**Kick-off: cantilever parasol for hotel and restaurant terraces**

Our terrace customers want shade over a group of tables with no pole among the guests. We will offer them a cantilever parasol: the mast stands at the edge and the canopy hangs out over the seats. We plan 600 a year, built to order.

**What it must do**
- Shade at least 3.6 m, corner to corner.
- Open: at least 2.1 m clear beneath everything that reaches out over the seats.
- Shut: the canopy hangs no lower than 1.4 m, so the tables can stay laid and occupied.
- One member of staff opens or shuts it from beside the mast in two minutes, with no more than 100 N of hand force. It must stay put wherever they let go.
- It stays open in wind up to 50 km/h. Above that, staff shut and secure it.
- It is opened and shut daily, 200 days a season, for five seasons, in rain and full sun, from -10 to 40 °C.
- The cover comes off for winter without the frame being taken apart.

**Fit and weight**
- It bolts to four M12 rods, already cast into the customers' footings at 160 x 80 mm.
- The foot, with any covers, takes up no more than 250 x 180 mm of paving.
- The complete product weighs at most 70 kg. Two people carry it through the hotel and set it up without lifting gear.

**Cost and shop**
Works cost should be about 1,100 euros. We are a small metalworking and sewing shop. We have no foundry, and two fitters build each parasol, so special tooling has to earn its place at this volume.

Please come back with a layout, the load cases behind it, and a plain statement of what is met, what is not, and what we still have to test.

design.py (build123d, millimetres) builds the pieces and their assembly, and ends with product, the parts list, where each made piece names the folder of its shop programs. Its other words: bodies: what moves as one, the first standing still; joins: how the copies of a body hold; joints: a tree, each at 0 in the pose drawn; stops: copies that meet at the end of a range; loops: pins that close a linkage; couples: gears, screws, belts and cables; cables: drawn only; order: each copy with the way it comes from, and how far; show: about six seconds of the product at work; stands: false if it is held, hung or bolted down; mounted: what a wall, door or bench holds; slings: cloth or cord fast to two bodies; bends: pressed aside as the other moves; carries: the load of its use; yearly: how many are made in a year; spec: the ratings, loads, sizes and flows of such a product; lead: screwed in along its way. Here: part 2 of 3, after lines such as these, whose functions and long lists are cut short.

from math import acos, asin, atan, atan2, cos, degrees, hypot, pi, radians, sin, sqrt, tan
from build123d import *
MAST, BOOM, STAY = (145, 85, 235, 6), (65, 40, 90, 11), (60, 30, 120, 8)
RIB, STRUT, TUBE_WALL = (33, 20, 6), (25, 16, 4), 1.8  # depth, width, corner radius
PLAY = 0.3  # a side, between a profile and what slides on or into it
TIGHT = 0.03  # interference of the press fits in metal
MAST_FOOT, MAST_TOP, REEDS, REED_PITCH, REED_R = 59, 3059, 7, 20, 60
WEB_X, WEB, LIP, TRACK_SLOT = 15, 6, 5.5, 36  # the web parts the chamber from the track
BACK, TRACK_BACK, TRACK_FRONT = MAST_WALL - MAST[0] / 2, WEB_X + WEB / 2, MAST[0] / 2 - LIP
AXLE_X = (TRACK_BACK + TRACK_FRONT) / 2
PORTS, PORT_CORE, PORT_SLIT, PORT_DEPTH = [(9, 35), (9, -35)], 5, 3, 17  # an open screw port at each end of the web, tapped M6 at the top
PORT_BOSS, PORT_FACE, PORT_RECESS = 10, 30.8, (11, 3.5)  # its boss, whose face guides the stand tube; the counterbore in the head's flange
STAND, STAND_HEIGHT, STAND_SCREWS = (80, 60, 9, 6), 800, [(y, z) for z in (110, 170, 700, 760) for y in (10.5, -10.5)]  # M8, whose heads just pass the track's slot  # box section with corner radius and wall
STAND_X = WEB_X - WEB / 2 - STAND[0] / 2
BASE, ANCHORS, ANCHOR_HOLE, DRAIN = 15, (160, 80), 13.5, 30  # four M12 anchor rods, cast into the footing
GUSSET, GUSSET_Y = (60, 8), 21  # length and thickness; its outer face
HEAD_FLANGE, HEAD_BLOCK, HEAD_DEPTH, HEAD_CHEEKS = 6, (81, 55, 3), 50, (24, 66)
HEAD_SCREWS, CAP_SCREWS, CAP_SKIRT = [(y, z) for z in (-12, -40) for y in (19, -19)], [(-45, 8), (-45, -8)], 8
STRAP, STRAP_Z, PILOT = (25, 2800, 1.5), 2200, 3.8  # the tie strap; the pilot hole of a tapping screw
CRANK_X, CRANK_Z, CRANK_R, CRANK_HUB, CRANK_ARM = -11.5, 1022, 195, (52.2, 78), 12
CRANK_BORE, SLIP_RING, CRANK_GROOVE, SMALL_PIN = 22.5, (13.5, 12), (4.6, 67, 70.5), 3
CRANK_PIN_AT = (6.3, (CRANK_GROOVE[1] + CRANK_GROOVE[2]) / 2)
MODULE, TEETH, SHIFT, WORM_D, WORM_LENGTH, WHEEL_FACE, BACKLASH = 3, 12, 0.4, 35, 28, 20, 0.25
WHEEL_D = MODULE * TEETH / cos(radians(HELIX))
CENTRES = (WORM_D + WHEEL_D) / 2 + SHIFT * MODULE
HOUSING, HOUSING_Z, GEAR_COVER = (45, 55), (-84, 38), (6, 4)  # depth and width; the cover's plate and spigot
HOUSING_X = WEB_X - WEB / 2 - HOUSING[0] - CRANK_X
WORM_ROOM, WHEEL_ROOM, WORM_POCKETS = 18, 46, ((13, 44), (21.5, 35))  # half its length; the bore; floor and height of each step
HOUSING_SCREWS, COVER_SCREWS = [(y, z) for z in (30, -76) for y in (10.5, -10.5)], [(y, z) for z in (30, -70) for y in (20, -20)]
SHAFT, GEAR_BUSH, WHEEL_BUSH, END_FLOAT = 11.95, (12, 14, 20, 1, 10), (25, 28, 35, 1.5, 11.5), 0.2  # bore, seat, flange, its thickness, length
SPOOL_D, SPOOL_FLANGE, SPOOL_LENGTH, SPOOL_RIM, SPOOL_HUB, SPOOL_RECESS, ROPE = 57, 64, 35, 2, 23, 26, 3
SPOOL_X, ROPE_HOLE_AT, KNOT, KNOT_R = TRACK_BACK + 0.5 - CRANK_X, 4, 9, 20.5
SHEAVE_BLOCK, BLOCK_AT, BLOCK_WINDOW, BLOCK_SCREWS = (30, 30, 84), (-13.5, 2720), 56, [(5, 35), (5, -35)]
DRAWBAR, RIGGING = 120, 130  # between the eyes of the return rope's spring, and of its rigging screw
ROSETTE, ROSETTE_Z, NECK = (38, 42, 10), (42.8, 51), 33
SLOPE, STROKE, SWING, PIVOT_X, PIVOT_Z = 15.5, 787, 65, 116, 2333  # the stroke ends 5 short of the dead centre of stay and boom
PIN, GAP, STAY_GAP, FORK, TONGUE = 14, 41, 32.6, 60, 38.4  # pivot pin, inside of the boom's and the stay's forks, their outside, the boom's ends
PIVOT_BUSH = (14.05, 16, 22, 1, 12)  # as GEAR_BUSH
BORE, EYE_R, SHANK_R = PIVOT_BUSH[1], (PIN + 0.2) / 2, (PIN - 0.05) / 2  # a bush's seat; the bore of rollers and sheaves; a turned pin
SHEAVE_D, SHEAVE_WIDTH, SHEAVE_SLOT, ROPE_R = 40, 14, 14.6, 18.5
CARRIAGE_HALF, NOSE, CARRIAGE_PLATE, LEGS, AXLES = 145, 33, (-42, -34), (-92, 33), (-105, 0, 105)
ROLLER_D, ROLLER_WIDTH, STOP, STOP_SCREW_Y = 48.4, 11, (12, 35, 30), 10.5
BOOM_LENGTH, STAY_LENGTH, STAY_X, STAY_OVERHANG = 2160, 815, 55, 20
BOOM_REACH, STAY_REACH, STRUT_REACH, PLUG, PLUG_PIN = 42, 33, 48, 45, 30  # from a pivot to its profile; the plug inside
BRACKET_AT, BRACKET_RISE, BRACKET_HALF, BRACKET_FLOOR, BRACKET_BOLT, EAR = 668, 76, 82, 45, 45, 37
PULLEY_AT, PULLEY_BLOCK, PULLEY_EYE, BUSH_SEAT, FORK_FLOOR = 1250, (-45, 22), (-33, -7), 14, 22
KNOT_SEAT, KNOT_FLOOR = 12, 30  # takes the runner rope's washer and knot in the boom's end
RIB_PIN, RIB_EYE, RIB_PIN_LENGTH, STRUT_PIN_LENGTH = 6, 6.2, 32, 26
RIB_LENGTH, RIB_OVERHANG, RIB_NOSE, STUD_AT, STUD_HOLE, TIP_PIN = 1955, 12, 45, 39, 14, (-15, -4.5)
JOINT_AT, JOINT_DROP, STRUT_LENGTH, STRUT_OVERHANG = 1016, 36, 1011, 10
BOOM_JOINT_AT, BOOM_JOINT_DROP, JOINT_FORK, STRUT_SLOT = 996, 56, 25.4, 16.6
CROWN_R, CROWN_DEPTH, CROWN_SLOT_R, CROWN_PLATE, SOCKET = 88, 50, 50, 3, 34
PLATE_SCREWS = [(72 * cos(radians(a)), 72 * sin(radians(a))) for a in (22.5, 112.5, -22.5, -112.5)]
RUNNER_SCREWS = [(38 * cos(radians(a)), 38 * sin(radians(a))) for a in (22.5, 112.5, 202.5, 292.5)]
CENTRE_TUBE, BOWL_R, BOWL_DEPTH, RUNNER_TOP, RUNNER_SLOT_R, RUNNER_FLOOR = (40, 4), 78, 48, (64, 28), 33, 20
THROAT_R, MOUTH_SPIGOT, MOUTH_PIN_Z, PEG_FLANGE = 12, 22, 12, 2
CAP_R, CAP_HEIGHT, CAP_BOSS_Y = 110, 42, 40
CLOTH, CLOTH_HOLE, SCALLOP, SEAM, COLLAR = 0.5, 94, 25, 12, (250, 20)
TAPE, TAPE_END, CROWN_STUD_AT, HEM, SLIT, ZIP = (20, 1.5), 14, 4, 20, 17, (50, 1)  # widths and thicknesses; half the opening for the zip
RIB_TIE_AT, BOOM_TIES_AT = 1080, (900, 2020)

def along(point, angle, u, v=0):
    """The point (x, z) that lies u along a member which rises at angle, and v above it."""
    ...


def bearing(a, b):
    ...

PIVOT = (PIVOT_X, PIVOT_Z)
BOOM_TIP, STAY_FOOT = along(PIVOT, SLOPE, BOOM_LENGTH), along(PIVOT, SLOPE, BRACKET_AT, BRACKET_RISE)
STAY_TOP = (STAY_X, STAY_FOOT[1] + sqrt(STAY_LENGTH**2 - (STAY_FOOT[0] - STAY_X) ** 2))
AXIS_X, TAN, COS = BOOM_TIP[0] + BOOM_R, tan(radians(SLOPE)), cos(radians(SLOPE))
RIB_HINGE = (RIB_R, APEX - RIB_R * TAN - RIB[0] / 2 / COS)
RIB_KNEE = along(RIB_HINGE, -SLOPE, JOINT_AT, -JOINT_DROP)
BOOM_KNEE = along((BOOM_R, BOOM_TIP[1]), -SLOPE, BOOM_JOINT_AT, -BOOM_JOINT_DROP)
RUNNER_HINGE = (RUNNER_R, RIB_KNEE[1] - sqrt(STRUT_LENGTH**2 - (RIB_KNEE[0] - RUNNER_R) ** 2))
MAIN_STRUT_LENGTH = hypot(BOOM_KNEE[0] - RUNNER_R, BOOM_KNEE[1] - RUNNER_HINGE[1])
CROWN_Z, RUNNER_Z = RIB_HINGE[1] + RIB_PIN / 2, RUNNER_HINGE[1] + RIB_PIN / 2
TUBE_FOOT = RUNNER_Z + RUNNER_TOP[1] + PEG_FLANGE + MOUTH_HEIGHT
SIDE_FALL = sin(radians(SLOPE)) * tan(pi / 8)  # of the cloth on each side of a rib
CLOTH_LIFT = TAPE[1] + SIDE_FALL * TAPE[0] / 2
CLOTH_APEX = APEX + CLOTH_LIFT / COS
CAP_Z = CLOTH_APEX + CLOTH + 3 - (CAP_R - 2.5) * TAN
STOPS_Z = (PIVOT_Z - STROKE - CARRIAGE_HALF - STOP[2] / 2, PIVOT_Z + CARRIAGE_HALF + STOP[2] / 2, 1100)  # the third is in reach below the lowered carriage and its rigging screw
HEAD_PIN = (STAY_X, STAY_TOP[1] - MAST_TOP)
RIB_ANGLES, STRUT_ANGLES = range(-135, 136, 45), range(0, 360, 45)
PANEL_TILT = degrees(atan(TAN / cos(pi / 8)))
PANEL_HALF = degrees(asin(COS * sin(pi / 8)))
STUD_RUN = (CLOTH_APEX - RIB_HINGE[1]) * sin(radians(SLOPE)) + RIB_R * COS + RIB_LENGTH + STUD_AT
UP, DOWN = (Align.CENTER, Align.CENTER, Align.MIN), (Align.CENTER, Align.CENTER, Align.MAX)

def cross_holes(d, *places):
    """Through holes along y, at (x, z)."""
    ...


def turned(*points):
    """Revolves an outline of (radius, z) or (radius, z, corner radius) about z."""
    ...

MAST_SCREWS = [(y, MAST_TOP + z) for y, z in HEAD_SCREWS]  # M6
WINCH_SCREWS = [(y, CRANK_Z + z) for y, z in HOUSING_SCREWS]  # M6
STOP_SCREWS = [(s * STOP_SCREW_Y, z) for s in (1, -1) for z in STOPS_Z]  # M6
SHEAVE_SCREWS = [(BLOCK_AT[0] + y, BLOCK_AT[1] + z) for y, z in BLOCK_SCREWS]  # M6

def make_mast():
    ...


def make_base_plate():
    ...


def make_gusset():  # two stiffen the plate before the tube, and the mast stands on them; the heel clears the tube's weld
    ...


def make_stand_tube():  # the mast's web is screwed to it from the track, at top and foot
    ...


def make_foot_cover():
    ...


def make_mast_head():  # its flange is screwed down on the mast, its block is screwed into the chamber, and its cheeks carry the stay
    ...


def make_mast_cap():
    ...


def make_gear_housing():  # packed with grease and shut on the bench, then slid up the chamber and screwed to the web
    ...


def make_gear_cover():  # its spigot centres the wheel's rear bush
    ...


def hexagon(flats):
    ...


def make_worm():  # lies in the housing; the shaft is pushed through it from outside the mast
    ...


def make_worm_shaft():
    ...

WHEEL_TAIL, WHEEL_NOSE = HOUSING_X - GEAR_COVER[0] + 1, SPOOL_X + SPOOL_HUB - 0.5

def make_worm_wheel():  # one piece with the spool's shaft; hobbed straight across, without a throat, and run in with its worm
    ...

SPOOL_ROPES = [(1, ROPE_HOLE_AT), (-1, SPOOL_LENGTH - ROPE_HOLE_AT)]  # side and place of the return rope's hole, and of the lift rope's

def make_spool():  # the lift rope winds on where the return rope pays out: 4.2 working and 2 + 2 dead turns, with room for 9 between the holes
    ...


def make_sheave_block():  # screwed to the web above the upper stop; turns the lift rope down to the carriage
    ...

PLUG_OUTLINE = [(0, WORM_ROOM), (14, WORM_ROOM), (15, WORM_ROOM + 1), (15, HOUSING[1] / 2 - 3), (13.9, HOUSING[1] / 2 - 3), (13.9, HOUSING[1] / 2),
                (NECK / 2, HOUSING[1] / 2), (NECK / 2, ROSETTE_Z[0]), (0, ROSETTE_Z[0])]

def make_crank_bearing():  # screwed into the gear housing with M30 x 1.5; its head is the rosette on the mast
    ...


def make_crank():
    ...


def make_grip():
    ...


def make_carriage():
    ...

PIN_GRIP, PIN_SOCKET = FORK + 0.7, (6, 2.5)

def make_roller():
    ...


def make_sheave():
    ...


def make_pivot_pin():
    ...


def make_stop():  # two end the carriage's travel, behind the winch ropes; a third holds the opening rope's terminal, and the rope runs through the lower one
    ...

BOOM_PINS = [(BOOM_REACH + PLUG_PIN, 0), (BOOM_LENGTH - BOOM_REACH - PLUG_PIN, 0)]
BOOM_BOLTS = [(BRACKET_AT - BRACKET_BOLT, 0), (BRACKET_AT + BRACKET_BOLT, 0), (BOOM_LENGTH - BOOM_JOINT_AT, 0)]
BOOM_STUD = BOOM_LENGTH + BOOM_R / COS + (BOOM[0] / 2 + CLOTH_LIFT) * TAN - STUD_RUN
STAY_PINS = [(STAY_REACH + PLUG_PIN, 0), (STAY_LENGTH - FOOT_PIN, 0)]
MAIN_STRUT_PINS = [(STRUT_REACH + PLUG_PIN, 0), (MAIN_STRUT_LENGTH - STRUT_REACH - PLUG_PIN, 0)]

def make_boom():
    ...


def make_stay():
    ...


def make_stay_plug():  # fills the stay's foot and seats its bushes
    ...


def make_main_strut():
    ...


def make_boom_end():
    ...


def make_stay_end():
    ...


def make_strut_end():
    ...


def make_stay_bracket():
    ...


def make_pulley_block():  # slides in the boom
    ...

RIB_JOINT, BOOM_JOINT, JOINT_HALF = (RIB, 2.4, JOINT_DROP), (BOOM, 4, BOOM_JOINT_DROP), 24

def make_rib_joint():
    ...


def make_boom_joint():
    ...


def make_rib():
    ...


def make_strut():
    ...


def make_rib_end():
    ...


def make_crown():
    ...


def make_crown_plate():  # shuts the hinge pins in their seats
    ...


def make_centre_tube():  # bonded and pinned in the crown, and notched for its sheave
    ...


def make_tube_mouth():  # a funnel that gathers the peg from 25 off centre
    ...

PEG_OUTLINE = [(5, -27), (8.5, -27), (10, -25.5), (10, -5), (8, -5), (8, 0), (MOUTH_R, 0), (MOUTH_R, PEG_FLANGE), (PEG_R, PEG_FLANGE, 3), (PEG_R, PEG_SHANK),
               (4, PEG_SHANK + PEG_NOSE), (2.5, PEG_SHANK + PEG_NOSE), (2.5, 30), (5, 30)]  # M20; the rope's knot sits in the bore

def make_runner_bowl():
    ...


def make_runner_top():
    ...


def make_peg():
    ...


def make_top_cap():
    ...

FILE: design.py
def panel_outline(boom_side=0):
    """A gore as stretched, with its tip toward the crown. One edge laps the next gore by SEAM; boom_side is the edge that opens from the hem to the stay bracket."""
    lap, butt = Rot(0, 0, PANEL_HALF), Rot(0, 0, -PANEL_HALF)
    run, tip = STUD_RUN + 10, HEM / sin(radians(PANEL_HALF))
    corners = [(place * Pos(u, v)).position for place, u, v in ((butt, run, tip), (butt, run, 2.5), (butt, CLOTH_HOLE, 2.5),
                                                                (lap, CLOTH_HOLE, SEAM), (lap, run, SEAM), (lap, run, -tip))]
    with BuildSketch() as gore:
        with BuildLine():
            Polyline(corners[:3])
            RadiusArc(corners[2], corners[3], -CLOTH_HOLE)
            Polyline(corners[3:])
            SagittaArc(corners[-1], corners[0], -SCALLOP)  # the outer 20 are folded under twice and stitched; drawn unfolded
        make_face()
        with Locations(lap * Pos(STUD_RUN, 0), butt * Pos(STUD_RUN, 0)):  # clear of the studs, which clamp the rib tapes
            Circle(5.5, mode=Mode.SUBTRACT)
        if boom_side:
            with Locations(Rot(0, 0, boom_side * PANEL_HALF) * Pos(STUD_RUN + BOOM_STUD - BRACKET_AT, 0)):
                RectangleRounded(2 * BRACKET_HALF + 4, FORK + 3, 3, mode=Mode.SUBTRACT)
                Rectangle(BRACKET_AT, 2 * SLIT, align=(Align.MIN, Align.CENTER), mode=Mode.SUBTRACT)
    return gore.sketch


def make_panel(boom_side=0):
    with BuildPart() as panel:
        extrude(panel_outline(boom_side), CLOTH, dir=(0, 0, 1))
    return panel.part


def make_rear_boom_panel():
    return make_panel(1)


def make_front_boom_panel():
    return make_panel(-1)


TAPE_HOLES = (CROWN_STUD_AT, RIB_LENGTH + STUD_AT)


def tape_outline():
    with BuildSketch() as outline:
        with Locations((sum(TAPE_HOLES) / 2, 0)):
            RectangleRounded(TAPE_HOLES[1] - TAPE_HOLES[0] + 2 * TAPE_END, TAPE[0], 4)
        with Locations(*[(x, 0) for x in TAPE_HOLES]):
            Circle(2.5, mode=Mode.SUBTRACT)
    return outline.sketch


def make_rib_tape():  # webbing, sewn under each seam; clamped to the rib at the tip and under the top cap, it carries the cloth's pull
    with BuildPart() as tape:
        extrude(tape_outline(), TAPE[1], dir=(0, 0, 1))
    return tape.part


def collar_outline():
    with BuildSketch() as outline:
        Trapezoid(*COLLAR, 20, align=(Align.CENTER, Align.MIN))
    return outline.sketch


def make_collar():  # the cloth rises on each side of the stay bracket; a flat upstand without its sewing flange
    with BuildPart() as collar:
        extrude(collar_outline(), CLOTH, dir=(0, 0, 1))
    return collar.part


# Standard parts
def button_screw(d, length):
    head, height = {5: (9.5, 2.75), 6: (10.5, 3.3), 8: (14, 4.4)}[d]
    with BuildPart() as screw:
        turned((0, -length), (d / 2, -length), (d / 2, 0), (head / 2, 0), (head / 2, 0.3 * height), (0.26 * head, height), (0, height))
        with BuildSketch(Plane.XY.offset(height)):
            RegularPolygon(0.35 * d, 6)
        extrude(amount=-0.6 * height, mode=Mode.SUBTRACT)
    return screw.part


def countersunk_screw(length):
    with BuildPart() as screw:
        turned((0, -length), (2.5, -length), (2.5, -3.1), (5.6, 0), (0, 0))
        extrude(hexagon(3), -2, mode=Mode.SUBTRACT)
    return screw.part


def tapping_screw(length):
    with BuildPart() as screw:
        turned((0, -length), (0.5, -length), (2.4, 3.8 - length), (2.4, 0), (4.55, 0), (4.55, 2), (2.5, 4), (0, 4))
    return screw.part


def nut(d, flats, height):
    with BuildPart() as plain:
        extrude(hexagon(flats), height)
        Hole(d / 2)
    return plain.part


def lock_nut(d):
    flats, body, height = {5: (8, 4.7, 6.2), 8: (13, 6.8, 9.2)}[d]
    with BuildPart() as locking:
        add(nut(d, flats, body))
        turned((d / 2, 0), (0.47 * flats, 0), (0.47 * flats, height), (d / 2, height))
    return locking.part


def ring(*outline):
    with BuildPart() as part:
        turned(*outline)
    return part.part


def washer(bore, d, thickness):
    return ring((bore / 2, 0), (d / 2, 0), (d / 2, thickness), (bore / 2, thickness))


def flanged_bush(bore, seat, flange, thickness, length):
    return ring(*[(d / 2, z) for d, z in ((bore, thickness - length), (seat + TIGHT, thickness - length), (seat + TIGHT, 0), (flange, 0), (flange, thickness), (bore, thickness))])


def dowel(d, length):
    return ring((0, 0), (0.4 * d, 0), (d / 2, d / 10), (d / 2, length - d / 10), (0.4 * d, length), (0, length))


def spring_pin(d, length):
    return dowel(d + TIGHT, length)


def e_clip():
    with BuildPart() as clip:
        with BuildSketch():
            Circle(9.25)
            Circle(4.5, mode=Mode.SUBTRACT)
            Rectangle(10, 7.6, align=(Align.MIN, Align.CENTER), mode=Mode.SUBTRACT)
        extrude(amount=1.1)
    return clip.part


def drawbar_spring():  # a compression spring between two wire loops, so that it shuts solid under an overload; one solid
    with BuildPart() as spring:
        with BuildSketch(Plane.XZ), Locations((0, -DRAWBAR / 2 - 0.1)):
            SlotCenterToCenter(DRAWBAR, 2 * EYE_R + 6, rotation=90)
            SlotCenterToCenter(DRAWBAR, 2 * EYE_R, rotation=90, mode=Mode.SUBTRACT)
        extrude(amount=1.5, both=True)
        turned((7.5, -105), (11, -105), (11, -45), (7.5, -45))
    return spring.part


def rigging_screw():
    with BuildPart() as screw:
        with Locations((0, 0, 7)):
            Box(12, 12, 22, align=DOWN)
            Box(12, 4, 16, align=DOWN, mode=Mode.SUBTRACT)
        turned((0, -15), (3, -15), (3, -30), (5, -30), (5, 22 - RIGGING), (3, 22 - RIGGING), (3, 6 - RIGGING), (0, 6 - RIGGING))
        with Locations((0, 0, -RIGGING)):
            Cylinder(9, 6, rotation=(90, 0, 0))
        cross_holes(9, (0, -RIGGING))
        cross_holes(5.2, (0, 0))
    return screw.part


def fork_stud():  # the opening rope's spliced eye sits on its pin; one solid
    with BuildPart() as stud:
        turned((0, -30), (3, -30), (3, 31), (0, 31))
        with Locations((0, 0, 30)):
            Box(11, 12, 22, align=UP)
        with Locations((0, 0, 36)):
            Box(11, 5, 16, align=UP, mode=Mode.SUBTRACT)
        with Locations((0, 0, 46)):
            Cylinder(2.5, 14, rotation=(90, 0, 0))
    return stud.part


def tie_strap():  # hangs doubled behind the mast; buckled round mast and furled cover, it holds the ribs and the boom in
    width, length, thickness = STRAP
    with BuildPart() as strap:
        with Locations((0, length / 4 - width / 2)):
            Box(width, length / 2, 2 * thickness, align=UP)
        with Locations((0, length / 2 - width / 2)):
            Box(width + 8, 40, 12, align=UP)
        Hole(2.5)
    return strap.part


def cover_tie(depth, width, corner):  # sewn to the cover, and shut round a rib or the boom
    top = depth / 2 + CLOTH_LIFT - SIDE_FALL * (width / 2 + 1)
    with BuildPart() as tie:
        with BuildSketch(Plane.YZ), Locations((0, depth / 2)):
            RectangleRounded(width + 2, 2 * depth + 2, corner + 1)
            RectangleRounded(width, 2 * depth, corner, mode=Mode.SUBTRACT)
        extrude(amount=TAPE[0] / 2, both=True)
        split(bisect_by=Plane.XY.offset(top), keep=Keep.BOTTOM)
    return tie.part


ZIP_TOP = CLOTH_LIFT + CLOTH + ZIP[1]


def boom_zip():  # shuts the boom's seam from the hem to the stay bracket; its halves end in webbing tabs, which lie over each other under the stud
    half, length = ZIP[0] / 2, BRACKET_AT - BRACKET_HALF - 2 - BOOM_STUD
    with BuildPart() as closure:
        with BuildSketch(Plane.YZ.offset(-10)):
            Polygon(*[(y, ZIP_TOP - down - SIDE_FALL * abs(y)) for down, side in ((0, 1), (ZIP[1], -1)) for y in (side * half, 0, -side * half)], align=None)
        extrude(amount=length + 10)
        Box(2 * TAPE_END, TAPE[0], ZIP_TOP, align=UP)
        with Locations(((length + TAPE_END) / 2, 0, ZIP_TOP)):
            Box(length - TAPE_END, 8, 3)
        Hole(2.7)
    return closure.part


# Places
def member(point, angle):
    return Pos(point[0], 0, point[1]) * Rot(0, -angle, 0)


def front(x, z, y):
    """On a cross axis at (x, z), y before the middle plane, facing the viewer."""
    return Pos(x, -y, z) * Rot(90, 0, 0)


def rear(x, z, y):
    return Pos(x, y, z) * Rot(-90, 0, 0)


def spoke(angle):
    return Pos(AXIS_X, 0, 0) * Rot(0, 0, angle)


FLIP, OUTWARD, BACKWARD = Rot(0, 0, 180), Rot(0, 90, 0), Rot(0, -90, 0)
AT_WINCH, AT_CARRIAGE, AT_HEAD = Pos(CRANK_X, 0, CRANK_Z), Pos(PIVOT_X, 0, PIVOT_Z), Pos(0, 0, MAST_TOP)
AT_CRANK, AT_SPOOL = AT_WINCH * Rot(90, 0, 0), AT_WINCH * Pos(0, 0, -CENTRES) * OUTWARD
AT_BOOM, AT_STAY = member(PIVOT, SLOPE), member(STAY_TOP, bearing(STAY_TOP, STAY_FOOT))
AT_MAIN_STRUT = spoke(180) * member(RUNNER_HINGE, bearing(RUNNER_HINGE, BOOM_KNEE))
AT_RIBS = [spoke(a) * member(RIB_HINGE, -SLOPE) for a in RIB_ANGLES]
AT_STRUTS = [spoke(a) * member(RUNNER_HINGE, bearing(RUNNER_HINGE, RIB_KNEE)) for a in RIB_ANGLES]
AT_PANELS = [spoke(a + 22.5) * member((0, CLOTH_APEX), -PANEL_TILT) for a in range(-180, 180, 45)]
AT_TERMINAL, AT_BLOCK = Pos(TRACK_BACK + STOP[0] / 2, 0, STOPS_Z[2]), Pos(TRACK_BACK, *BLOCK_AT)
AT_SPRING, AT_STRAP = Pos(AXLE_X, 0, PIVOT_Z + AXLES[0]), rear(0, STRAP_Z, MAST[1] / 2)
AT_RIGGING = AT_SPRING * Pos(0, 0, -DRAWBAR - PIN / 2 - 0.2 + 2.5)
AT_CROWN, AT_RUNNER = Pos(AXIS_X, 0, CROWN_Z), Pos(AXIS_X, 0, RUNNER_Z)
PIVOTS = [PIVOT, STAY_FOOT, BOOM_TIP]
GUIDE, CROWN_SHEAVE = (AXLE_X, PIVOT_Z), (AXIS_X - ROPE_R, CROWN_Z - PIN / 2)
PULLEY = along(PIVOT, SLOPE, PULLEY_AT)
ROPE_ENDS = [(PULLEY_AT + PULLEY_EYE[0], PULLEY_EYE[1]), (BOOM_LENGTH - KNOT_FLOOR, -ROPE_R)]  # the opening rope's and the runner rope's stopper knots bear on washers here
JOINT_PINS = [(at, JOINT_AT, z) for at in AT_RIBS for z in (0, -JOINT_DROP)] + [(AT_BOOM, BOOM_BOLTS[2][0], -BOOM_JOINT_DROP)]
COLLAR_Y = FORK / 2 + 1.5
COLLAR_Z = BOOM[0] / 2 + CLOTH_LIFT + CLOTH - 0.1 - COLLAR_Y * SIDE_FALL
BOOM_JOINT_Y = BOOM[1] / 2 + PLAY + BOOM_JOINT[1]
AT_TAPES = [at * Pos(0, 0, RIB[0] / 2) for at in AT_RIBS]
AT_ZIP = AT_BOOM * Pos(BOOM_STUD, 0, BOOM[0] / 2)
AT_CROWN_STUDS, AT_STUDS = ([at * Pos(x, 0, TAPE[1]) for at in AT_TAPES] for x in TAPE_HOLES)
AT_WASHERS = [*AT_STUDS, *AT_CROWN_STUDS, AT_ZIP * Pos(0, 0, ZIP_TOP), AT_STRAP * Pos(0, 0, 2 * STRAP[2])]
ON_WASHER = Pos(0, 0, 1)

if __name__ == "__main__":
    rib, rib_end, rib_joint, strut, panel = make_rib(), make_rib_end(), make_rib_joint(), make_strut(), make_panel()
    sheave, pivot_pin, roller, stop, gusset = make_sheave(), make_pivot_pin(), make_roller(), make_stop(), make_gusset()
    boom_end, strut_end, rib_tape = make_boom_end(), make_strut_end(), make_rib_tape()
    bush, gear_bush, rib_tie, stud_washer = flanged_bush(*PIVOT_BUSH), flanged_bush(*GEAR_BUSH), cover_tie(*RIB), washer(5.3, 10, 1)
    stud, crown_stud = tapping_screw(16), tapping_screw(9.5)
    slip_ring = ring(*[(d / 2, z) for d, z in ((SHAFT - TIGHT, 0), (SLIP_RING[0] + TIGHT, 0), (SLIP_RING[0] + TIGHT, SLIP_RING[1]), (SHAFT - TIGHT, SLIP_RING[1]))])
    assembly = Compound(children=[
        Location() * make_mast(),  # Mast-1
        Location() * make_base_plate(),  # Base plate-1
        Pos(STAND_X, 0) * make_stand_tube(),  # Stand tube-1

        *[front(STAND_X + STAND[0] / 2, BASE, y) * gusset for y in (GUSSET_Y - GUSSET[1], -GUSSET_Y)],  # Gusset
        Location() * make_foot_cover(),  # Foot cover-1
        *[Pos(TRACK_BACK, y, z) * OUTWARD * button_screw(8, 16) for y, z in STAND_SCREWS],  # Stand screw
        *[Pos(-MAST[0] / 2, y, z) * BACKWARD * button_screw(6, 16) for y, z in MAST_SCREWS],  # Mast screw
        AT_HEAD * make_mast_head(),  # Mast head-1
        *[AT_HEAD * Pos(x, y, HEAD_FLANGE - PORT_RECESS[1]) * button_screw(6, 16) for x, y in PORTS],  # Head screw
        AT_HEAD * front(*HEAD_PIN, -27.5) * dowel(PIN, 55),  # Head pin-1
        AT_HEAD * Pos(0, 0, HEAD_FLANGE) * make_mast_cap(),  # Mast cap-1
        *[AT_HEAD * Pos(x, y, HEAD_FLANGE + 2.5) * button_screw(5, 10) for x, y in CAP_SCREWS],  # Cap screw
        *[Pos(TRACK_BACK, 0, z) * stop for z in STOPS_Z],  # Stop
        *[Pos(TRACK_BACK + STOP[0], y, z) * OUTWARD * button_screw(6, 20) for y, z in STOP_SCREWS],  # Stop screw
        AT_BLOCK * make_sheave_block(),  # Sheave block-1
        *[Pos(TRACK_BACK + SHEAVE_BLOCK[0], y, z) * OUTWARD * button_screw(6, 40) for y, z in SHEAVE_SCREWS],  # Block screw
        AT_STRAP * tie_strap(),  # Tie strap-1
        AT_WASHERS[-1] * ON_WASHER * tapping_screw(13),  # Strap screw-1
        AT_TERMINAL * fork_stud(),  # Rope terminal-1
        *[AT_TERMINAL * Rot(turn, 0, 0) * Pos(0, 0, STOP[2] / 2) * nut(6, 10, 5.2) for turn in (0, 180)],  # Terminal nut
        AT_WINCH * make_gear_housing(),  # Gear housing-1
        *[Pos(TRACK_BACK, y, z) * OUTWARD * button_screw(6, 16) for y, z in WINCH_SCREWS],  # Winch screw
        AT_WINCH * Pos(HOUSING_X, 0) * make_gear_cover(),  # Gear cover-1
        *[AT_WINCH * Pos(HOUSING_X - GEAR_COVER[0], y, z) * BACKWARD * countersunk_screw(16) for y, z in COVER_SCREWS],  # Cover screw
        AT_SPOOL * Pos(0, 0, HOUSING_X + GEAR_COVER[1]) * gear_bush,  # Gear bush-1
        AT_CRANK * Pos(0, 0, -WORM_ROOM) * gear_bush,  # Gear bush-2
        AT_CRANK * Pos(0, 0, WORM_ROOM) * Rot(180, 0, 0) * gear_bush,  # Gear bush-3
        AT_CRANK * Pos(0, 0, ROSETTE_Z[1]) * gear_bush,  # Gear bush-4
        AT_SPOOL * Pos(0, 0, WORM_POCKETS[0][0]) * Rot(180, 0, 0) * flanged_bush(*WHEEL_BUSH),  # Wheel bush-1
        AT_SPOOL * make_worm_wheel(),  # Worm wheel-1
        AT_SPOOL * Pos(0, 0, SPOOL_X) * make_spool(),  # Spool-1
        AT_SPOOL * Pos(0, 0, SPOOL_X + SPOOL_HUB) * washer(8.4, 24, 2),  # Spool washer-1
        AT_SPOOL * Pos(0, 0, SPOOL_X + SPOOL_HUB + 2) * button_screw(8, 16),  # Spool screw-1
        AT_CRANK * make_worm(),  # Worm-1
        AT_CRANK * Pos(0, 0, CRANK_HUB[0] + 0.3) * slip_ring,  # Slip ring-1
        AT_CRANK * Pos(-10, *CRANK_PIN_AT) * OUTWARD * spring_pin(SMALL_PIN, 20),  # Crank pin-1
        AT_CRANK * make_worm_shaft(),  # Worm shaft-1
        AT_CRANK * make_crank_bearing(),  # Crank bearing-1
        AT_CRANK * make_crank(),  # Crank-1
        AT_CRANK * Pos(0, -CRANK_R, CRANK_HUB[1] + 0.3) * make_grip(),  # Grip-1
        AT_CRANK * Pos(0, -CRANK_R, CRANK_HUB[1]) * ring((0, -11), (3, -11), (3, 0), (4, 0), (4, 60), (6.5, 60), (6.5, 65.5), (0, 65.5)),  # Grip screw-1
        AT_CARRIAGE * make_carriage(),  # Carriage-1
        *[front(AXLE_X, PIVOT_Z + z, -27.5) * dowel(PIN, 55) for z in AXLES],  # Axle
        *[side(AXLE_X, PIVOT_Z + z, LEGS[1] / 2 + 0.3) * roller for z in AXLES for side in (front, rear)],  # Roller
        AT_SPRING * drawbar_spring(),  # Tension spring-1
        AT_RIGGING * rigging_screw(),  # Rigging screw-1
        AT_RIGGING * front(0, 0, 6) * button_screw(5, 20),  # Rigging bolt-1
        AT_RIGGING * rear(0, 0, 6) * lock_nut(5),  # Rigging nut-1
        AT_BLOCK * Pos(SHEAVE_BLOCK[0] / 2, 0) * OUTWARD * sheave,  # Sheave-1
        *[front(*at, 0) * sheave for at in (GUIDE, PIVOT, PULLEY, BOOM_TIP, CROWN_SHEAVE)],  # Sheave
        *[front(*at, -15) * dowel(PIN, 30) for at in (PULLEY, CROWN_SHEAVE)],  # Sheave pin
        AT_BLOCK * OUTWARD * dowel(PIN, 30),  # Sheave pin-3
        *[front(*at, FORK / 2) * pivot_pin for at in PIVOTS],  # Pivot pin
        *[rear(*at, PIN_GRIP - FORK / 2 + 0.02) * e_clip() for at in PIVOTS],  # Pivot clip
        *[side(*at, width / 2) * bush for at, width in zip((*PIVOTS, STAY_TOP), (TONGUE, STAY[1]) * 2) for side in (front, rear)],  # Pivot bush
        AT_BOOM * make_boom(),  # Boom-1
        *[at * boom_end for at in (AT_BOOM, AT_BOOM * Pos(BOOM_LENGTH, 0) * FLIP)],  # Boom end
        *[AT_BOOM * front(*at, -20) * spring_pin(6, 40) for at in BOOM_PINS],  # Boom pin
        AT_BOOM * Pos(BRACKET_AT, 0) * make_stay_bracket(),  # Stay bracket-1
        *[AT_BOOM * front(*at, FORK / 2) * button_screw(8, 75) for at in BOOM_BOLTS[:2]],  # Bracket bolt
        AT_BOOM * Pos(BOOM_BOLTS[2][0], 0) * make_boom_joint(),  # Boom joint-1
        AT_BOOM * front(*BOOM_BOLTS[2], BOOM_JOINT_Y) * button_screw(8, 60),  # Boom joint bolt-1
        *[AT_BOOM * rear(*at, y) * lock_nut(8) for at, y in zip(BOOM_BOLTS, (FORK / 2, FORK / 2, BOOM_JOINT_Y))],  # Boom nut
        AT_BOOM * Pos(PULLEY_AT, 0) * make_pulley_block(),  # Pulley block-1
        *[AT_BOOM * Pos(x, 0, z) * OUTWARD * stud_washer for x, z in ROPE_ENDS],  # Rope washer
        AT_STAY * make_stay(),  # Stay-1
        AT_STAY * make_stay_end(),  # Stay end-1
        AT_STAY * Pos(STAY_LENGTH, 0) * make_stay_plug(),  # Stay plug-1
        *[place * front(*at, -15) * spring_pin(6, 30) for place, pins in ((AT_STAY, STAY_PINS), (AT_MAIN_STRUT, MAIN_STRUT_PINS)) for at in pins],  # Plug pin
        AT_MAIN_STRUT * make_main_strut(),  # Main strut-1
        *[at * strut_end for at in (AT_MAIN_STRUT, AT_MAIN_STRUT * Pos(MAIN_STRUT_LENGTH, 0) * FLIP)],  # Strut end
        AT_CROWN * make_crown(),  # Crown-1
        AT_CROWN * make_crown_plate(),  # Crown plate-1
        *[AT_CROWN * Pos(x, y, CROWN_PLATE) * button_screw(5, 12) for x, y in PLATE_SCREWS],  # Plate screw
        Pos(AXIS_X, 0, TUBE_FOOT) * make_centre_tube(),  # Centre tube-1
        AT_CROWN * Pos(CROWN_SLOT_R - 2, 0, SOCKET / 2 - CROWN_DEPTH) * BACKWARD * spring_pin(RIB_PIN, RIB_PIN_LENGTH),  # Tube pin-1
        Pos(AXIS_X, 0, TUBE_FOOT) * make_tube_mouth(),  # Tube mouth-1
        Pos(AXIS_X + THROAT_R + 0.3, 0, TUBE_FOOT + MOUTH_PIN_Z) * OUTWARD * spring_pin(SMALL_PIN, 8),  # Mouth pin-1
        *[at * rib for at in AT_RIBS],  # Rib
        *[at * front(0, 0, -RIB_PIN_LENGTH / 2) * dowel(RIB_PIN, RIB_PIN_LENGTH) for at in AT_RIBS],  # Rib pin
        *[at * Pos(RIB_LENGTH, 0) * rib_end for at in AT_RIBS],  # Rib end
        *[at * Pos(RIB_LENGTH, 0) * front(*TIP_PIN, -10) * spring_pin(SMALL_PIN, 20) for at in AT_RIBS],  # Tip pin
        *[at * Pos(JOINT_AT, 0) * rib_joint for at in AT_RIBS],  # Rib joint
        *[at * front(x, z, -STRUT_PIN_LENGTH / 2) * spring_pin(RIB_PIN, STRUT_PIN_LENGTH) for at, x, z in JOINT_PINS],  # Joint pin
        *[at * strut for at in AT_STRUTS],  # Strut
        *[at * front(0, 0, -STRUT_PIN_LENGTH / 2) * dowel(RIB_PIN, STRUT_PIN_LENGTH) for at in (*AT_STRUTS, AT_MAIN_STRUT)],  # Strut pin
        AT_RUNNER * make_runner_bowl(),  # Runner bowl-1
        AT_RUNNER * make_runner_top(),  # Runner top-1
        AT_RUNNER * Pos(0, 0, RUNNER_TOP[1]) * make_peg(),  # Peg-1
        *[AT_RUNNER * Pos(x, y, RUNNER_TOP[1]) * button_screw(5, 40) for x, y in RUNNER_SCREWS],  # Runner screw
        AT_PANELS[0] * make_front_boom_panel(),  # Front boom panel-1
        *[at * panel for at in AT_PANELS[1:-1]],  # Panel
        AT_PANELS[-1] * make_rear_boom_panel(),  # Rear boom panel-1
        *[AT_BOOM * front(BRACKET_AT, COLLAR_Z, y) * make_collar() for y in (COLLAR_Y, CLOTH - COLLAR_Y)],  # Collar
        *[at * rib_tape for at in AT_TAPES],  # Rib tape
        *[at * Pos(RIB_TIE_AT, 0) * rib_tie for at in AT_RIBS],  # Rib tie
        *[AT_BOOM * Pos(x, 0) * cover_tie(*BOOM[:2], BOOM[3]) for x in BOOM_TIES_AT],  # Boom tie
        AT_ZIP * boom_zip(),  # Zip-1
        *[at * stud_washer for at in AT_WASHERS],  # Washer
        *[at * ON_WASHER * stud for at in AT_STUDS],  # Stud
        *[at * ON_WASHER * crown_stud for at in AT_CROWN_STUDS],  # Crown stud
        AT_WASHERS[-2] * ON_WASHER * button_screw(5, 12),  # Boom stud-1
        Pos(AXIS_X, 0, CAP_Z) * make_top_cap(),  # Top cap-1
        *[AT_CROWN * Pos(0, s * CAP_BOSS_Y, -CROWN_DEPTH) * Rot(180, 0, 0) * tapping_screw(70) for s in (1, -1)],  # Top cap screw
    ])


def copies(name, *numbers):
    return [f"{name}-{n}" for n in numbers]


def first(name, count):
    return copies(name, *range(1, count + 1))


def spot(place, x=0, y=0, z=0):
    return list((place * Pos(x, y, z)).position)


def way(place, x=0, y=0, z=0):
    return list(Vector(spot(place, x, y, z)) - Vector(spot(place)))


def hinge(name, on, place, x=0, **more):
    return {"name": name, "type": "hinge", "on": on, "moves": name, "at": spot(place, x), "axis": way(place, y=-1), **more}


def rope(*points):
    """A rope through (body, place, point, direction)."""
    return {"d": ROPE, "finish": "light grey fabric", "through": [[body, spot(place, *point), way(place, *heading)] for body, place, point, heading in points]}


def made(material, finish, *names, **more):
    return {name: {"folder": name.lower().replace(" ", "_"), "material": material, "finish": finish, **more} for name in names}


def thread(male, d, pitch, start, end):
    return [{"male": male, "d": d, "pitch": pitch, "from": start, "to": end}]


RIBS, RIGHT, LEFT, RISE, FALL = range(1, 8), (1, 0, 0), (-1, 0, 0), (0, 0, 1), (0, 0, -1)
ROPE_PITCH = (SPOOL_D + ROPE) / 2
SPOOL_TURN = degrees(STROKE / ROPE_PITCH)
WRAP = radians(SWING) * ROPE_R  # rope that the sheave at each end of the boom takes up as the boom swings
PULLEY_TRAVEL, RUNNER_TRAVEL = STROKE - WRAP, 2 * STROKE - 3 * WRAP
GUIDE_X, TOP_ROPE_X = AXLE_X - PIVOT_X, SHEAVE_BLOCK[0] / 2

RETURN_X, LIFT_X = SPOOL_X + SPOOL_ROPES[0][1] + 2 * ROPE, SPOOL_X + SPOOL_ROPES[1][1] - (2 + SPOOL_TURN / 360) * ROPE
PANELS = ["Front boom panel-1", *first("Panel", 6), "Rear boom panel-1"]
CARRIERS = ["boom", *[f"rib {k}" for k in RIBS], "boom"]
NEAR, FAR, ABOVE, BELOW = [0, -1, 0], [0, 1, 0], [0, 0, 1], [0, 0, -1]


def put(names, side, travel):
    return {"put": names.split(", ") if isinstance(names, str) else names, "from": list(side), "travel": travel}


def group(name, start, *steps):
    return {"group": name, "steps": [{"put": [start]}, *steps]}


def rib_steps(k):
    near = way(AT_RIBS[k - 1], y=-1)
    return [group(f"rib {k}", f"Rib-{k}", put(f"Rib end-{k}", way(AT_RIBS[k - 1], 1), 40), put(f"Rib joint-{k}", way(AT_RIBS[k - 1], z=-1), 40),
                  put(f"Joint pin-{2 * k - 1}, Rib pin-{k}, Tip pin-{k}", near, 35)),
            put(f"@rib {k}", ABOVE, 80)]

def strut_steps(k):
    near = way(AT_RIBS[k - 1], y=-1)
    return [group(f"strut {k}", f"Strut-{k}", put(f"Strut pin-{k}", near, 30)), put(f"@strut {k}", BELOW, 60), put(f"Joint pin-{2 * k}", near, 35)]


product = {
    "name": "Side-mast parasol, 4 m",
    "yearly": 600,
    "pieces": {  # all machine threads without a lock nut are set with thread lock
        **made("aluminium 6082-T6", "anodised aluminium", "Mast"),
        **made("aluminium 6063-T6", "anodised aluminium", "Stay", "Main strut", "Rib", "Strut", "Rib joint", "Boom joint"),
        **made("aluminium 6061-T6", "anodised aluminium", "Boom", "Crown", "Centre tube", "Strut end", "Mast head", "Stop", "Sheave block", "Stay plug", "Spool"),
        **made("aluminium 6061-T6", "aluminium", "Gear cover"),
        **made("aluminium 6061-T6", "aluminium", "Gear housing", threads=thread(False, 30, 1.5, [0, -HOUSING[1] / 2, 0], [0, -WORM_ROOM, 0])),
        **made("aluminium 6061-T6", "#8e9194 paint", "Carriage", "Stay bracket", "Boom end", "Stay end"),
        **made("aluminium 6061-T6", "#8e9194 paint", "Crank bearing", threads=thread(True, 30, 1.5, [0, 0, WORM_ROOM], [0, 0, PLUG_OUTLINE[3][1]])),
        **made("aluminium 6061-T6", "#6c6f70 paint", "Crank"),
        **made("aluminium 6061-T6", "#b9babc paint", "Runner bowl"),
        **made("aluminium 6061-T6", "#b9babc paint", "Runner top", threads=thread(False, 20, 2.5, [0, 0, RUNNER_TOP[1]], [0, 0, 0])),
        **made("structural steel S355", "zinc steel", "Base plate", "Stand tube", "Gusset"),
        **made("stainless steel 304", "stainless steel", "Crown plate"),
        **made("stainless steel 303", "stainless steel", "Worm", "Worm shaft", "Pivot pin"),
        **made("phosphor bronze", "bronze", "Worm wheel"),
        **made("acetal (POM)", "#c4c4c2 plastic", "Roller", "Sheave", "Pulley block", "Tube mouth"),
        **made("aluminium 6061-T6", "anodised aluminium", "Peg", threads=thread(True, 20, 2.5, [0, 0, PEG_OUTLINE[0][1]], [0, 0, PEG_OUTLINE[3][1]])),
        **made("acetal (POM)", "#3c3d3f plastic", "Grip"),
        **made("ASA", "#7c848e plastic", "Foot cover", "Mast cap"),
        **made("ASA", "#c3c5c7 plastic", "Top cap"),
        **made("ASA", "#7d7a76 plastic", "Rib end"),
        **made("fabric", "#353537 fabric", "Panel", "Front boom panel", "Rear boom panel", "Collar", "Rib tape"),
        **{name: {"bought": size, "finish": "stainless steel", "material": "stainless steel 304"} for name, size in {
            "Stand screw": "ISO7380 M8x16", "Mast screw": "ISO7380 M6x16", "Cap screw": "ISO7380 M5x10", "Stop screw": "ISO7380 M6x20",
            "Block screw": "ISO7380 M6x40", "Winch screw": "ISO7380 M6x16", "Cover screw": "ISO10642 M5x16", "Spool screw": "ISO7380 M8x16",
            "Rigging bolt": "ISO7380 M5x20", "Rigging nut": "ISO7040 M5", "Strap screw": "TAPPING 4.8x13", "Washer": "ISO7089 M5",
            "Bracket bolt": "ISO7380 M8x75", "Boom joint bolt": "ISO7380 M8x60", "Boom nut": "ISO7040 M8", "Terminal nut": "ISO4032 M6",
            "Plate screw": "ISO7380 M5x12", "Runner screw": "ISO7380 M5x40", "Boom stud": "ISO7380 M5x12", "Stud": "TAPPING 4.8x16",
            "Crown stud": "TAPPING 4.8x9.5", "Top cap screw": "TAPPING 4.8x70", "Head pin": "ISO2338 14x55", "Axle": "ISO2338 14x55",
            "Sheave pin": "ISO2338 14x30", "Rib pin": "ISO2338 6x32", "Strut pin": "ISO2338 6x26", "Pivot clip": "DIN6799 9",
            "Head screw": "ISO7380 M6x16", "Rope washer": "ISO7089 M5", "Spool washer": "large washer ISO 7093 8.4 x 24 x 2"}.items()},
        **{name: {"bought": f"coiled spring pin ISO 8750 {size}", "finish": "stainless steel", "material": "stainless spring steel 301"} for name, size in {
            "Joint pin": "6 x 26", "Plug pin": "6 x 30", "Tube pin": "6 x 32", "Boom pin": "6 x 40",
            "Crank pin": "3 x 20", "Tip pin": "3 x 20", "Mouth pin": "3 x 8"}.items()},
        **{name: {"bought": f"flanged wrapped bush ISO 3547 {size}, PTFE on tinned bronze", "finish": "zinc steel", "material": "phosphor bronze"} for name, size in {
            "Gear bush": "12 x 14 x 10", "Pivot bush": "14 x 16 x 12", "Wheel bush": "25 x 28 x 11.5"}.items()},
        **{name: {"bought": what, "finish": "#353537 fabric", "material": "fabric"} for name, what in {
            "Tie strap": "polyester lashing strap 25 x 2800 with cam buckle, 2500 N", "Zip": "open-ended outdoor zip No. 10, 390 long",
            "Rib tie": "hook-and-loop tie 20 x 120", "Boom tie": "hook-and-loop tie 20 x 220"}.items()},
        "Slip ring": {"bought": "tolerance ring 12 x 12, slips at 12 Nm", "finish": "stainless steel", "material": "stainless spring steel 301", "grams": 1},
        "Tension spring": {"bought": "drawbar spring 22 x 115 free, 17 N/mm, drawn out 23 to 400 N, solid at 520 N", "finish": "stainless steel",
                           "material": "stainless spring steel 301", "grams": 85},  # keeps both winch ropes taut; closing takes 370 N
        "Rigging screw": {"bought": "rigging screw M6, fork and eye, with lock nuts", "finish": "stainless steel", "material": "stainless steel 316", "grams": 70},  # 25 either way
        "Rope terminal": {"bought": "fork stud M6 x 60 with 5 mm clevis pin", "finish": "stainless steel", "material": "stainless steel 316", "grams": 30,
                          "threads": thread(True, 6, 1, [0, 0, 30], [0, 0, -30])},  # its nuts set the rope by 10 either way, until the peg seats
        "Grip screw": {"bought": "shoulder screw ISO 7379 8 x 60, M6", "finish": "stainless steel", "material": "stainless steel 304", "grams": 32,
                       "threads": thread(True, 6, 1, [0, 0, 0], [0, 0, -11])},
    },
    "bodies": {
        "frame": ["Mast-1"],
        "crank": ["Worm shaft-1", "Worm-1", "Crank-1", "Slip ring-1", "Crank pin-1", "Grip screw-1"],
        "grip": ["Grip-1"],
        "spool": ["Worm wheel-1", "Spool-1", "Spool washer-1", "Spool screw-1"],
        "carriage": ["Carriage-1", *first("Axle", 3), *first("Roller", 6), "Sheave-2", "Pivot pin-1", "Pivot clip-1",
                     "Tension spring-1", "Rigging screw-1", "Rigging bolt-1", "Rigging nut-1"],
        "boom": ["Boom-1", *first("Boom end", 2), *first("Boom pin", 2), "Stay bracket-1", *first("Bracket bolt", 2), "Boom joint-1",
                 "Boom joint bolt-1", *first("Boom nut", 3), *copies("Pivot bush", 1, 2, 5, 6), "Sheave-3", "Sheave-5", "Pivot pin-2",
                 "Pivot clip-2", "Joint pin-15", "Boom stud-1", "Washer-15", "Rope washer-2", "Zip-1", *first("Boom tie", 2), PANELS[0], PANELS[-1], *first("Collar", 2)],
        "stay": ["Stay-1", "Stay end-1", "Stay plug-1", *first("Plug pin", 2), *copies("Pivot bush", 3, 4, 7, 8)],
        "pulley": ["Pulley block-1", "Sheave-4", "Sheave pin-1", "Rope washer-1"],
        "crown": ["Crown-1", "Crown plate-1", *first("Plate screw", 4), "Centre tube-1", "Tube pin-1", "Tube mouth-1", "Mouth pin-1",
                  "Sheave-6", "Sheave pin-2", "Pivot pin-3", "Pivot clip-3", *first("Rib pin", 7), "Top cap-1", *first("Top cap screw", 2)],
        "runner": ["Runner bowl-1", "Runner top-1", "Peg-1", *first("Runner screw", 4), *first("Strut pin", 8)],
        "main strut": ["Main strut-1", *first("Strut end", 2), "Plug pin-3", "Plug pin-4"],
        **{f"rib {k}": [f"Rib-{k}", f"Rib end-{k}", f"Tip pin-{k}", f"Rib joint-{k}", f"Stud-{k}", *copies("Joint pin", 2 * k - 1, 2 * k),
                        f"Rib tape-{k}", f"Rib tie-{k}", f"Crown stud-{k}", *copies("Washer", k, k + 7), *[PANELS[k - 1]] * (k > 1)] for k in RIBS},
        **{f"strut {k}": [f"Strut-{k}"] for k in RIBS},
    },
    "joins": [
        ["Stand tube-1", "Base plate-1", "weld"],  # MIG fillet of 6 all round
        *[[gusset, piece, "weld"] for gusset in first("Gusset", 2) for piece in ("Base plate-1", "Stand tube-1")],  # along the outer face
        ["Foot cover-1", "Base plate-1", "rests"],
        ["Centre tube-1", "Crown-1", "glue"],  # bedded in epoxy
        ["Tension spring-1", "Axle-1", "linked"],
        *[[a, b, "sew"] for a, b in (
            *zip(PANELS[1:], PANELS[2:]), *zip(PANELS, first("Rib tape", 7)), *zip(PANELS[1:], first("Rib tape", 7)),  # each rib's seam goes through its tape
            (PANELS[-1], PANELS[0]),  # from the stay bracket up to 50 from the inner edge; above that the gores only lap, and part as the boom folds
            *zip(first("Rib tie", 7), first("Rib tape", 7)), ("Collar-1", PANELS[0]), ("Collar-2", PANELS[-1]),
            *[(piece, panel) for piece in ("Zip-1", *first("Boom tie", 2)) for panel in (PANELS[0], PANELS[-1])])],
        *[[a, b, "press"] for a, b in (
            *zip(first("Gear bush", 4), ["Gear cover-1", "Gear housing-1", "Crank bearing-1", "Crank bearing-1"]), ("Wheel bush-1", "Gear housing-1"),
            ("Slip ring-1", "Worm shaft-1"), ("Slip ring-1", "Crank-1"), ("Crank pin-1", "Crank-1"), ("Head pin-1", "Mast head-1"),
            *zip(first("Axle", 3), ["Carriage-1"] * 3), ("Sheave pin-1", "Pulley block-1"), ("Sheave pin-3", "Sheave block-1"),
            *[(pin, piece) for pin, *pieces in (
                ("Boom pin-1", "Boom-1", "Boom end-1"), ("Boom pin-2", "Boom-1", "Boom end-2"), ("Plug pin-1", "Stay-1", "Stay end-1"),
                ("Plug pin-2", "Stay-1", "Stay plug-1"), ("Plug pin-3", "Main strut-1", "Strut end-1"), ("Plug pin-4", "Main strut-1", "Strut end-2"),
                ("Tube pin-1", "Crown-1", "Centre tube-1"), ("Mouth pin-1", "Centre tube-1", "Tube mouth-1"),
                ("Pivot bush-3", "Stay plug-1"), ("Pivot bush-4", "Stay plug-1")) for piece in pieces],
            *zip(first("Pivot bush", 8), [n for n in ("Boom end-1", "Stay-1", "Boom end-2", "Stay end-1") for _ in range(2)]),
            *zip(first("Rib end", 7), first("Rib", 7)), *zip(first("Tip pin", 7), first("Rib", 7)), *zip(first("Joint pin", 13)[::2], first("Rib", 7)),
            *[(f"Joint pin-{n}", f"Rib joint-{(n + 1) // 2}") for n in range(1, 15)], ("Joint pin-15", "Boom joint-1"))],
    ],
    "joints": [
        hinge("crank", "frame", AT_WINCH, range=[0, SPOOL_TURN * TEETH]),
        hinge("grip", "crank", AT_WINCH * Pos(0, -CRANK_HUB[1] - 30, -CRANK_R)),
        {"name": "spool", "type": "hinge", "on": "frame", "moves": "spool", "at": spot(AT_SPOOL), "axis": RIGHT},
        {"name": "carriage", "type": "slide", "on": "frame", "moves": "carriage", "at": spot(AT_CARRIAGE, GUIDE_X), "axis": RISE, "range": [-STROKE, 0]},
        hinge("boom", "carriage", AT_BOOM),
        hinge("stay", "frame", AT_STAY),
        {"name": "pulley", "type": "slide", "on": "boom", "moves": "pulley", "at": spot(AT_BOOM, PULLEY_AT), "axis": way(AT_BOOM, -1), "range": [-PULLEY_TRAVEL, 0]},
        hinge("crown", "boom", AT_BOOM, BOOM_LENGTH),
        # Off the centre tube the runner hangs on its rope, and only its struts keep it on the axis
        {"name": "runner", "type": "slide", "on": "crown", "moves": "runner", "at": spot(AT_RUNNER), "axis": RISE, "range": [-RUNNER_TRAVEL, 0]},
        hinge("main strut", "boom", AT_MAIN_STRUT, MAIN_STRUT_LENGTH),
        *[hinge(f"rib {k}", "crown", AT_RIBS[k - 1]) for k in RIBS],
        *[hinge(f"strut {k}", f"rib {k}", AT_STRUTS[k - 1], STRUT_LENGTH) for k in RIBS],
    ],
    "loops": [
        {"between": ["stay", "boom"], "at": spot(AT_STAY, STAY_LENGTH), "axis": NEAR},
        {"between": ["main strut", "runner"], "at": spot(AT_MAIN_STRUT), "axis": NEAR},
        *[{"between": [f"strut {k}", "runner"], "at": spot(place), "axis": way(place, y=1)} for k, place in zip(RIBS, AT_STRUTS)],
    ],
    "couples": [
        {"follows": "spool", "drive": "crank", "ratio": -1 / TEETH, "between": ["Worm wheel-1", "Worm-1"]},
        {"follows": "carriage", "drive": "spool", "ratio": radians(ROPE_PITCH), "cable": True},  # the spool winds the ropes in and pays them out
        {"follows": "pulley", "drive": "carriage", "ratio": PULLEY_TRAVEL / STROKE, "cable": True},  # mean over the stroke
        {"follows": "runner", "drive": "pulley", "ratio": RUNNER_TRAVEL / PULLEY_TRAVEL, "cable": True},  # mean over the stroke
    ],
    "stops": [
        {"joint": "carriage", "at": -STROKE, "between": ["Carriage-1", "Stop-1"]},
        {"joint": "carriage", "at": 0, "between": ["Carriage-1", "Stop-2"]},
        {"joint": "runner", "at": 0, "between": ["Peg-1", "Tube mouth-1"]},
    ],
    "slings": [[cloth, a, b] for cloth, a, b in zip(PANELS, CARRIERS, CARRIERS[1:])],
    "bends": [[panel, "Top cap-1"] for panel in (PANELS[0], PANELS[-1])],  # as the boom folds, the cap's rim turns their loose corners over
    "cables": [  # heat-set HMPE braid that breaks at 9 kN; the turns on the spool, and the knots and spliced eyes at the ends, are not drawn
        rope(("spool", AT_WINCH, (LIFT_X, -ROPE_PITCH, -CENTRES), RISE),  # lift rope: up the track beside the rollers, and down to the upper axle
             ("frame", AT_BLOCK, (TOP_ROPE_X, -ROPE_R, 0), RISE), ("frame", AT_BLOCK, (TOP_ROPE_X, 0, ROPE_R), FAR),
             ("frame", AT_BLOCK, (TOP_ROPE_X, ROPE_R, 0), FALL), ("carriage", AT_CARRIAGE, (GUIDE_X, BLOCK_AT[0] + ROPE_R, AXLES[2] + PIN / 2), FALL)),
        rope(("spool", AT_WINCH, (RETURN_X, ROPE_PITCH, -CENTRES), RISE),  # return rope: straight up the track, under 1 degree off the spool's plane
             ("carriage", AT_RIGGING, (0, 0, -RIGGING - 9), RISE)),
        rope(("frame", AT_TERMINAL, (0, 0, 48.5), RISE),  # opening rope, from the fork's pin
             ("carriage", AT_CARRIAGE, (GUIDE_X - ROPE_R, 0, 0), RISE), ("carriage", AT_CARRIAGE, (GUIDE_X, 0, ROPE_R), RIGHT),
             ("boom", AT_BOOM, (0, 0, -ROPE_R), RIGHT), ("boom", AT_BOOM, (BOOM_REACH + PLUG, 0, -ROPE_R), RIGHT),
             ("pulley", AT_BOOM, (PULLEY_AT + PULLEY_EYE[0] + ROPE, 0, PULLEY_EYE[1]), RIGHT)),
        rope(("boom", AT_BOOM, (BOOM_LENGTH - KNOT_FLOOR + ROPE, 0, -ROPE_R), LEFT),  # runner rope
             ("pulley", AT_BOOM, (PULLEY_AT, 0, -ROPE_R), LEFT), ("pulley", AT_BOOM, (PULLEY_AT - ROPE_R, 0, 0), RISE),
             ("pulley", AT_BOOM, (PULLEY_AT, 0, ROPE_R), RIGHT), ("boom", AT_BOOM, (BOOM_LENGTH, 0, ROPE_R), RIGHT),
             ("crown", AT_CROWN, (-ROPE_R, 0, ROPE_R - PIN / 2), RIGHT), ("crown", AT_CROWN, (0, 0, -PIN / 2), FALL),
             ("runner", AT_RUNNER, (0, 0, RUNNER_TOP[1] + 30), FALL)),
    ],
    "order": [  # the ropes are reeved as their pieces go in, and the mast is really set on its stand last, on site
        {"put": ["Base plate-1"]}, put("Stand tube-1", ABOVE, 30), put("Gusset-1", RIGHT, 30), put("Gusset-2", RIGHT, 30), put("Foot cover-1", ABOVE, STAND_HEIGHT + 20),
        group("gear cover", "Gear cover-1", put("Gear bush-1", RIGHT, 12)),
        group("gearbox", "Gear housing-1", put("Wheel bush-1", LEFT, 50), put("Gear bush-2", NEAR, 60), put("Worm-1", LEFT, 50),
              {**put("Worm wheel-1", LEFT, 80), "lead": pi * WHEEL_D * WORM_D / MODULE, "at": spot(AT_SPOOL)},
              put("@gear cover", LEFT, 15), put(first("Cover screw", 4), LEFT, 20)),
        group("bearing", "Crank bearing-1", put("Gear bush-3", FAR, 15), put("Gear bush-4", NEAR, 15)),
        group("tensioner", "Rigging screw-1", put("Tension spring-1", ABOVE, 20), put("Rigging bolt-1", NEAR, 25), put("Rigging nut-1", FAR, 12)),
        group("carriage", "Carriage-1", put("Sheave-2", LEFT, 50), put("@tensioner", BELOW, 60), put(first("Axle", 3), NEAR, 60),
              put(copies("Roller", 1, 3, 5), NEAR, 20), put(copies("Roller", 2, 4, 6), FAR, 20)),
        group("terminal", "Rope terminal-1", put("Terminal nut-1", BELOW, 60), put("Stop-3", BELOW, 50), put("Terminal nut-2", BELOW, 20)),
        group("top sheave", "Sheave block-1", put("Sheave-1", NEAR, 40), put("Sheave pin-3", RIGHT, 35)),
        group("mast", "Mast-1", put("Spool-1", BELOW, CRANK_Z), {"put": ["@gearbox"], "path": [[WEB_X - WEB / 2 - CRANK_X - WHEEL_NOSE - 0.5, 0, 0], [0, 0, -CRANK_Z]]},
              put(first("Winch screw", 4), RIGHT, 80), put("Spool washer-1", RIGHT, 40), put("Spool screw-1", RIGHT, 55),
              put("Worm shaft-1", NEAR, 80), put("@bearing", NEAR, 60),
              put("Slip ring-1", NEAR, 25), put("Crank-1", NEAR, 25), put("Crank pin-1", RIGHT, 30), put("Grip-1", NEAR, 10), put("Grip screw-1", NEAR, 100),
              put("@carriage", ABOVE, 1150), put("@terminal", RIGHT, 70), put(first("Stop", 2), RIGHT, 70), put(first("Stop screw", 6), RIGHT, 70),
              put("@top sheave", ABOVE, 400), put(first("Block screw", 2), RIGHT, 70),
              put("Tie strap-1", FAR, 20), put("Washer-16", FAR, 10), put("Strap screw-1", FAR, 20)),
        put("@mast", ABOVE, STAND_HEIGHT + 20), put(first("Stand screw", 8), RIGHT, 80),
        group("pulley", "Pulley block-1", put("Rope washer-1", way(AT_BOOM, 1), 60), put("Sheave-4", way(AT_BOOM, 1), 50), put("Sheave pin-1", NEAR, 35)),
        group("boom", "Boom-1", put("@pulley", way(AT_BOOM, 1), 950), put("Stay bracket-1", way(AT_BOOM, -1), 730),
              put("Boom joint-1", way(AT_BOOM, z=-1), 50), put("Bracket bolt-1, Bracket bolt-2, Boom joint bolt-1", NEAR, 80), put(first("Boom nut", 3), FAR, 15),
              put("Boom end-1", way(AT_BOOM, -1), 50), put("Boom end-2", way(AT_BOOM, 1), 50), put(first("Boom pin", 2), NEAR, 45),
              put(copies("Pivot bush", 1, 5), NEAR, 15), put(copies("Pivot bush", 2, 6), FAR, 15),
              put("Rope washer-2", way(AT_BOOM, 1), 70), put("Sheave-3", way(AT_BOOM, -1), 60), put("Sheave-5", way(AT_BOOM, 1), 60)),
        put("@boom", RIGHT, 80), put("Pivot pin-1", NEAR, 70), put("Pivot clip-1", LEFT, 20),
        group("stay", "Stay-1", put("Stay end-1", way(AT_STAY, -1), 50), put("Stay plug-1", way(AT_STAY, 1), 65), put(first("Plug pin", 2), NEAR, 35),
              put(copies("Pivot bush", 3, 7), NEAR, 15), put(copies("Pivot bush", 4, 8), FAR, 15), put("Mast head-1", ABOVE, 70), put("Head pin-1", NEAR, 65)),
        put("@stay", ABOVE, 120), put(first("Mast screw", 4), LEFT, 25), put(first("Head screw", 2), ABOVE, 25),
        put("Pivot pin-2", NEAR, 70), put("Pivot clip-2", LEFT, 20),
        put("Mast cap-1", ABOVE, 20), put(first("Cap screw", 2), ABOVE, 20),
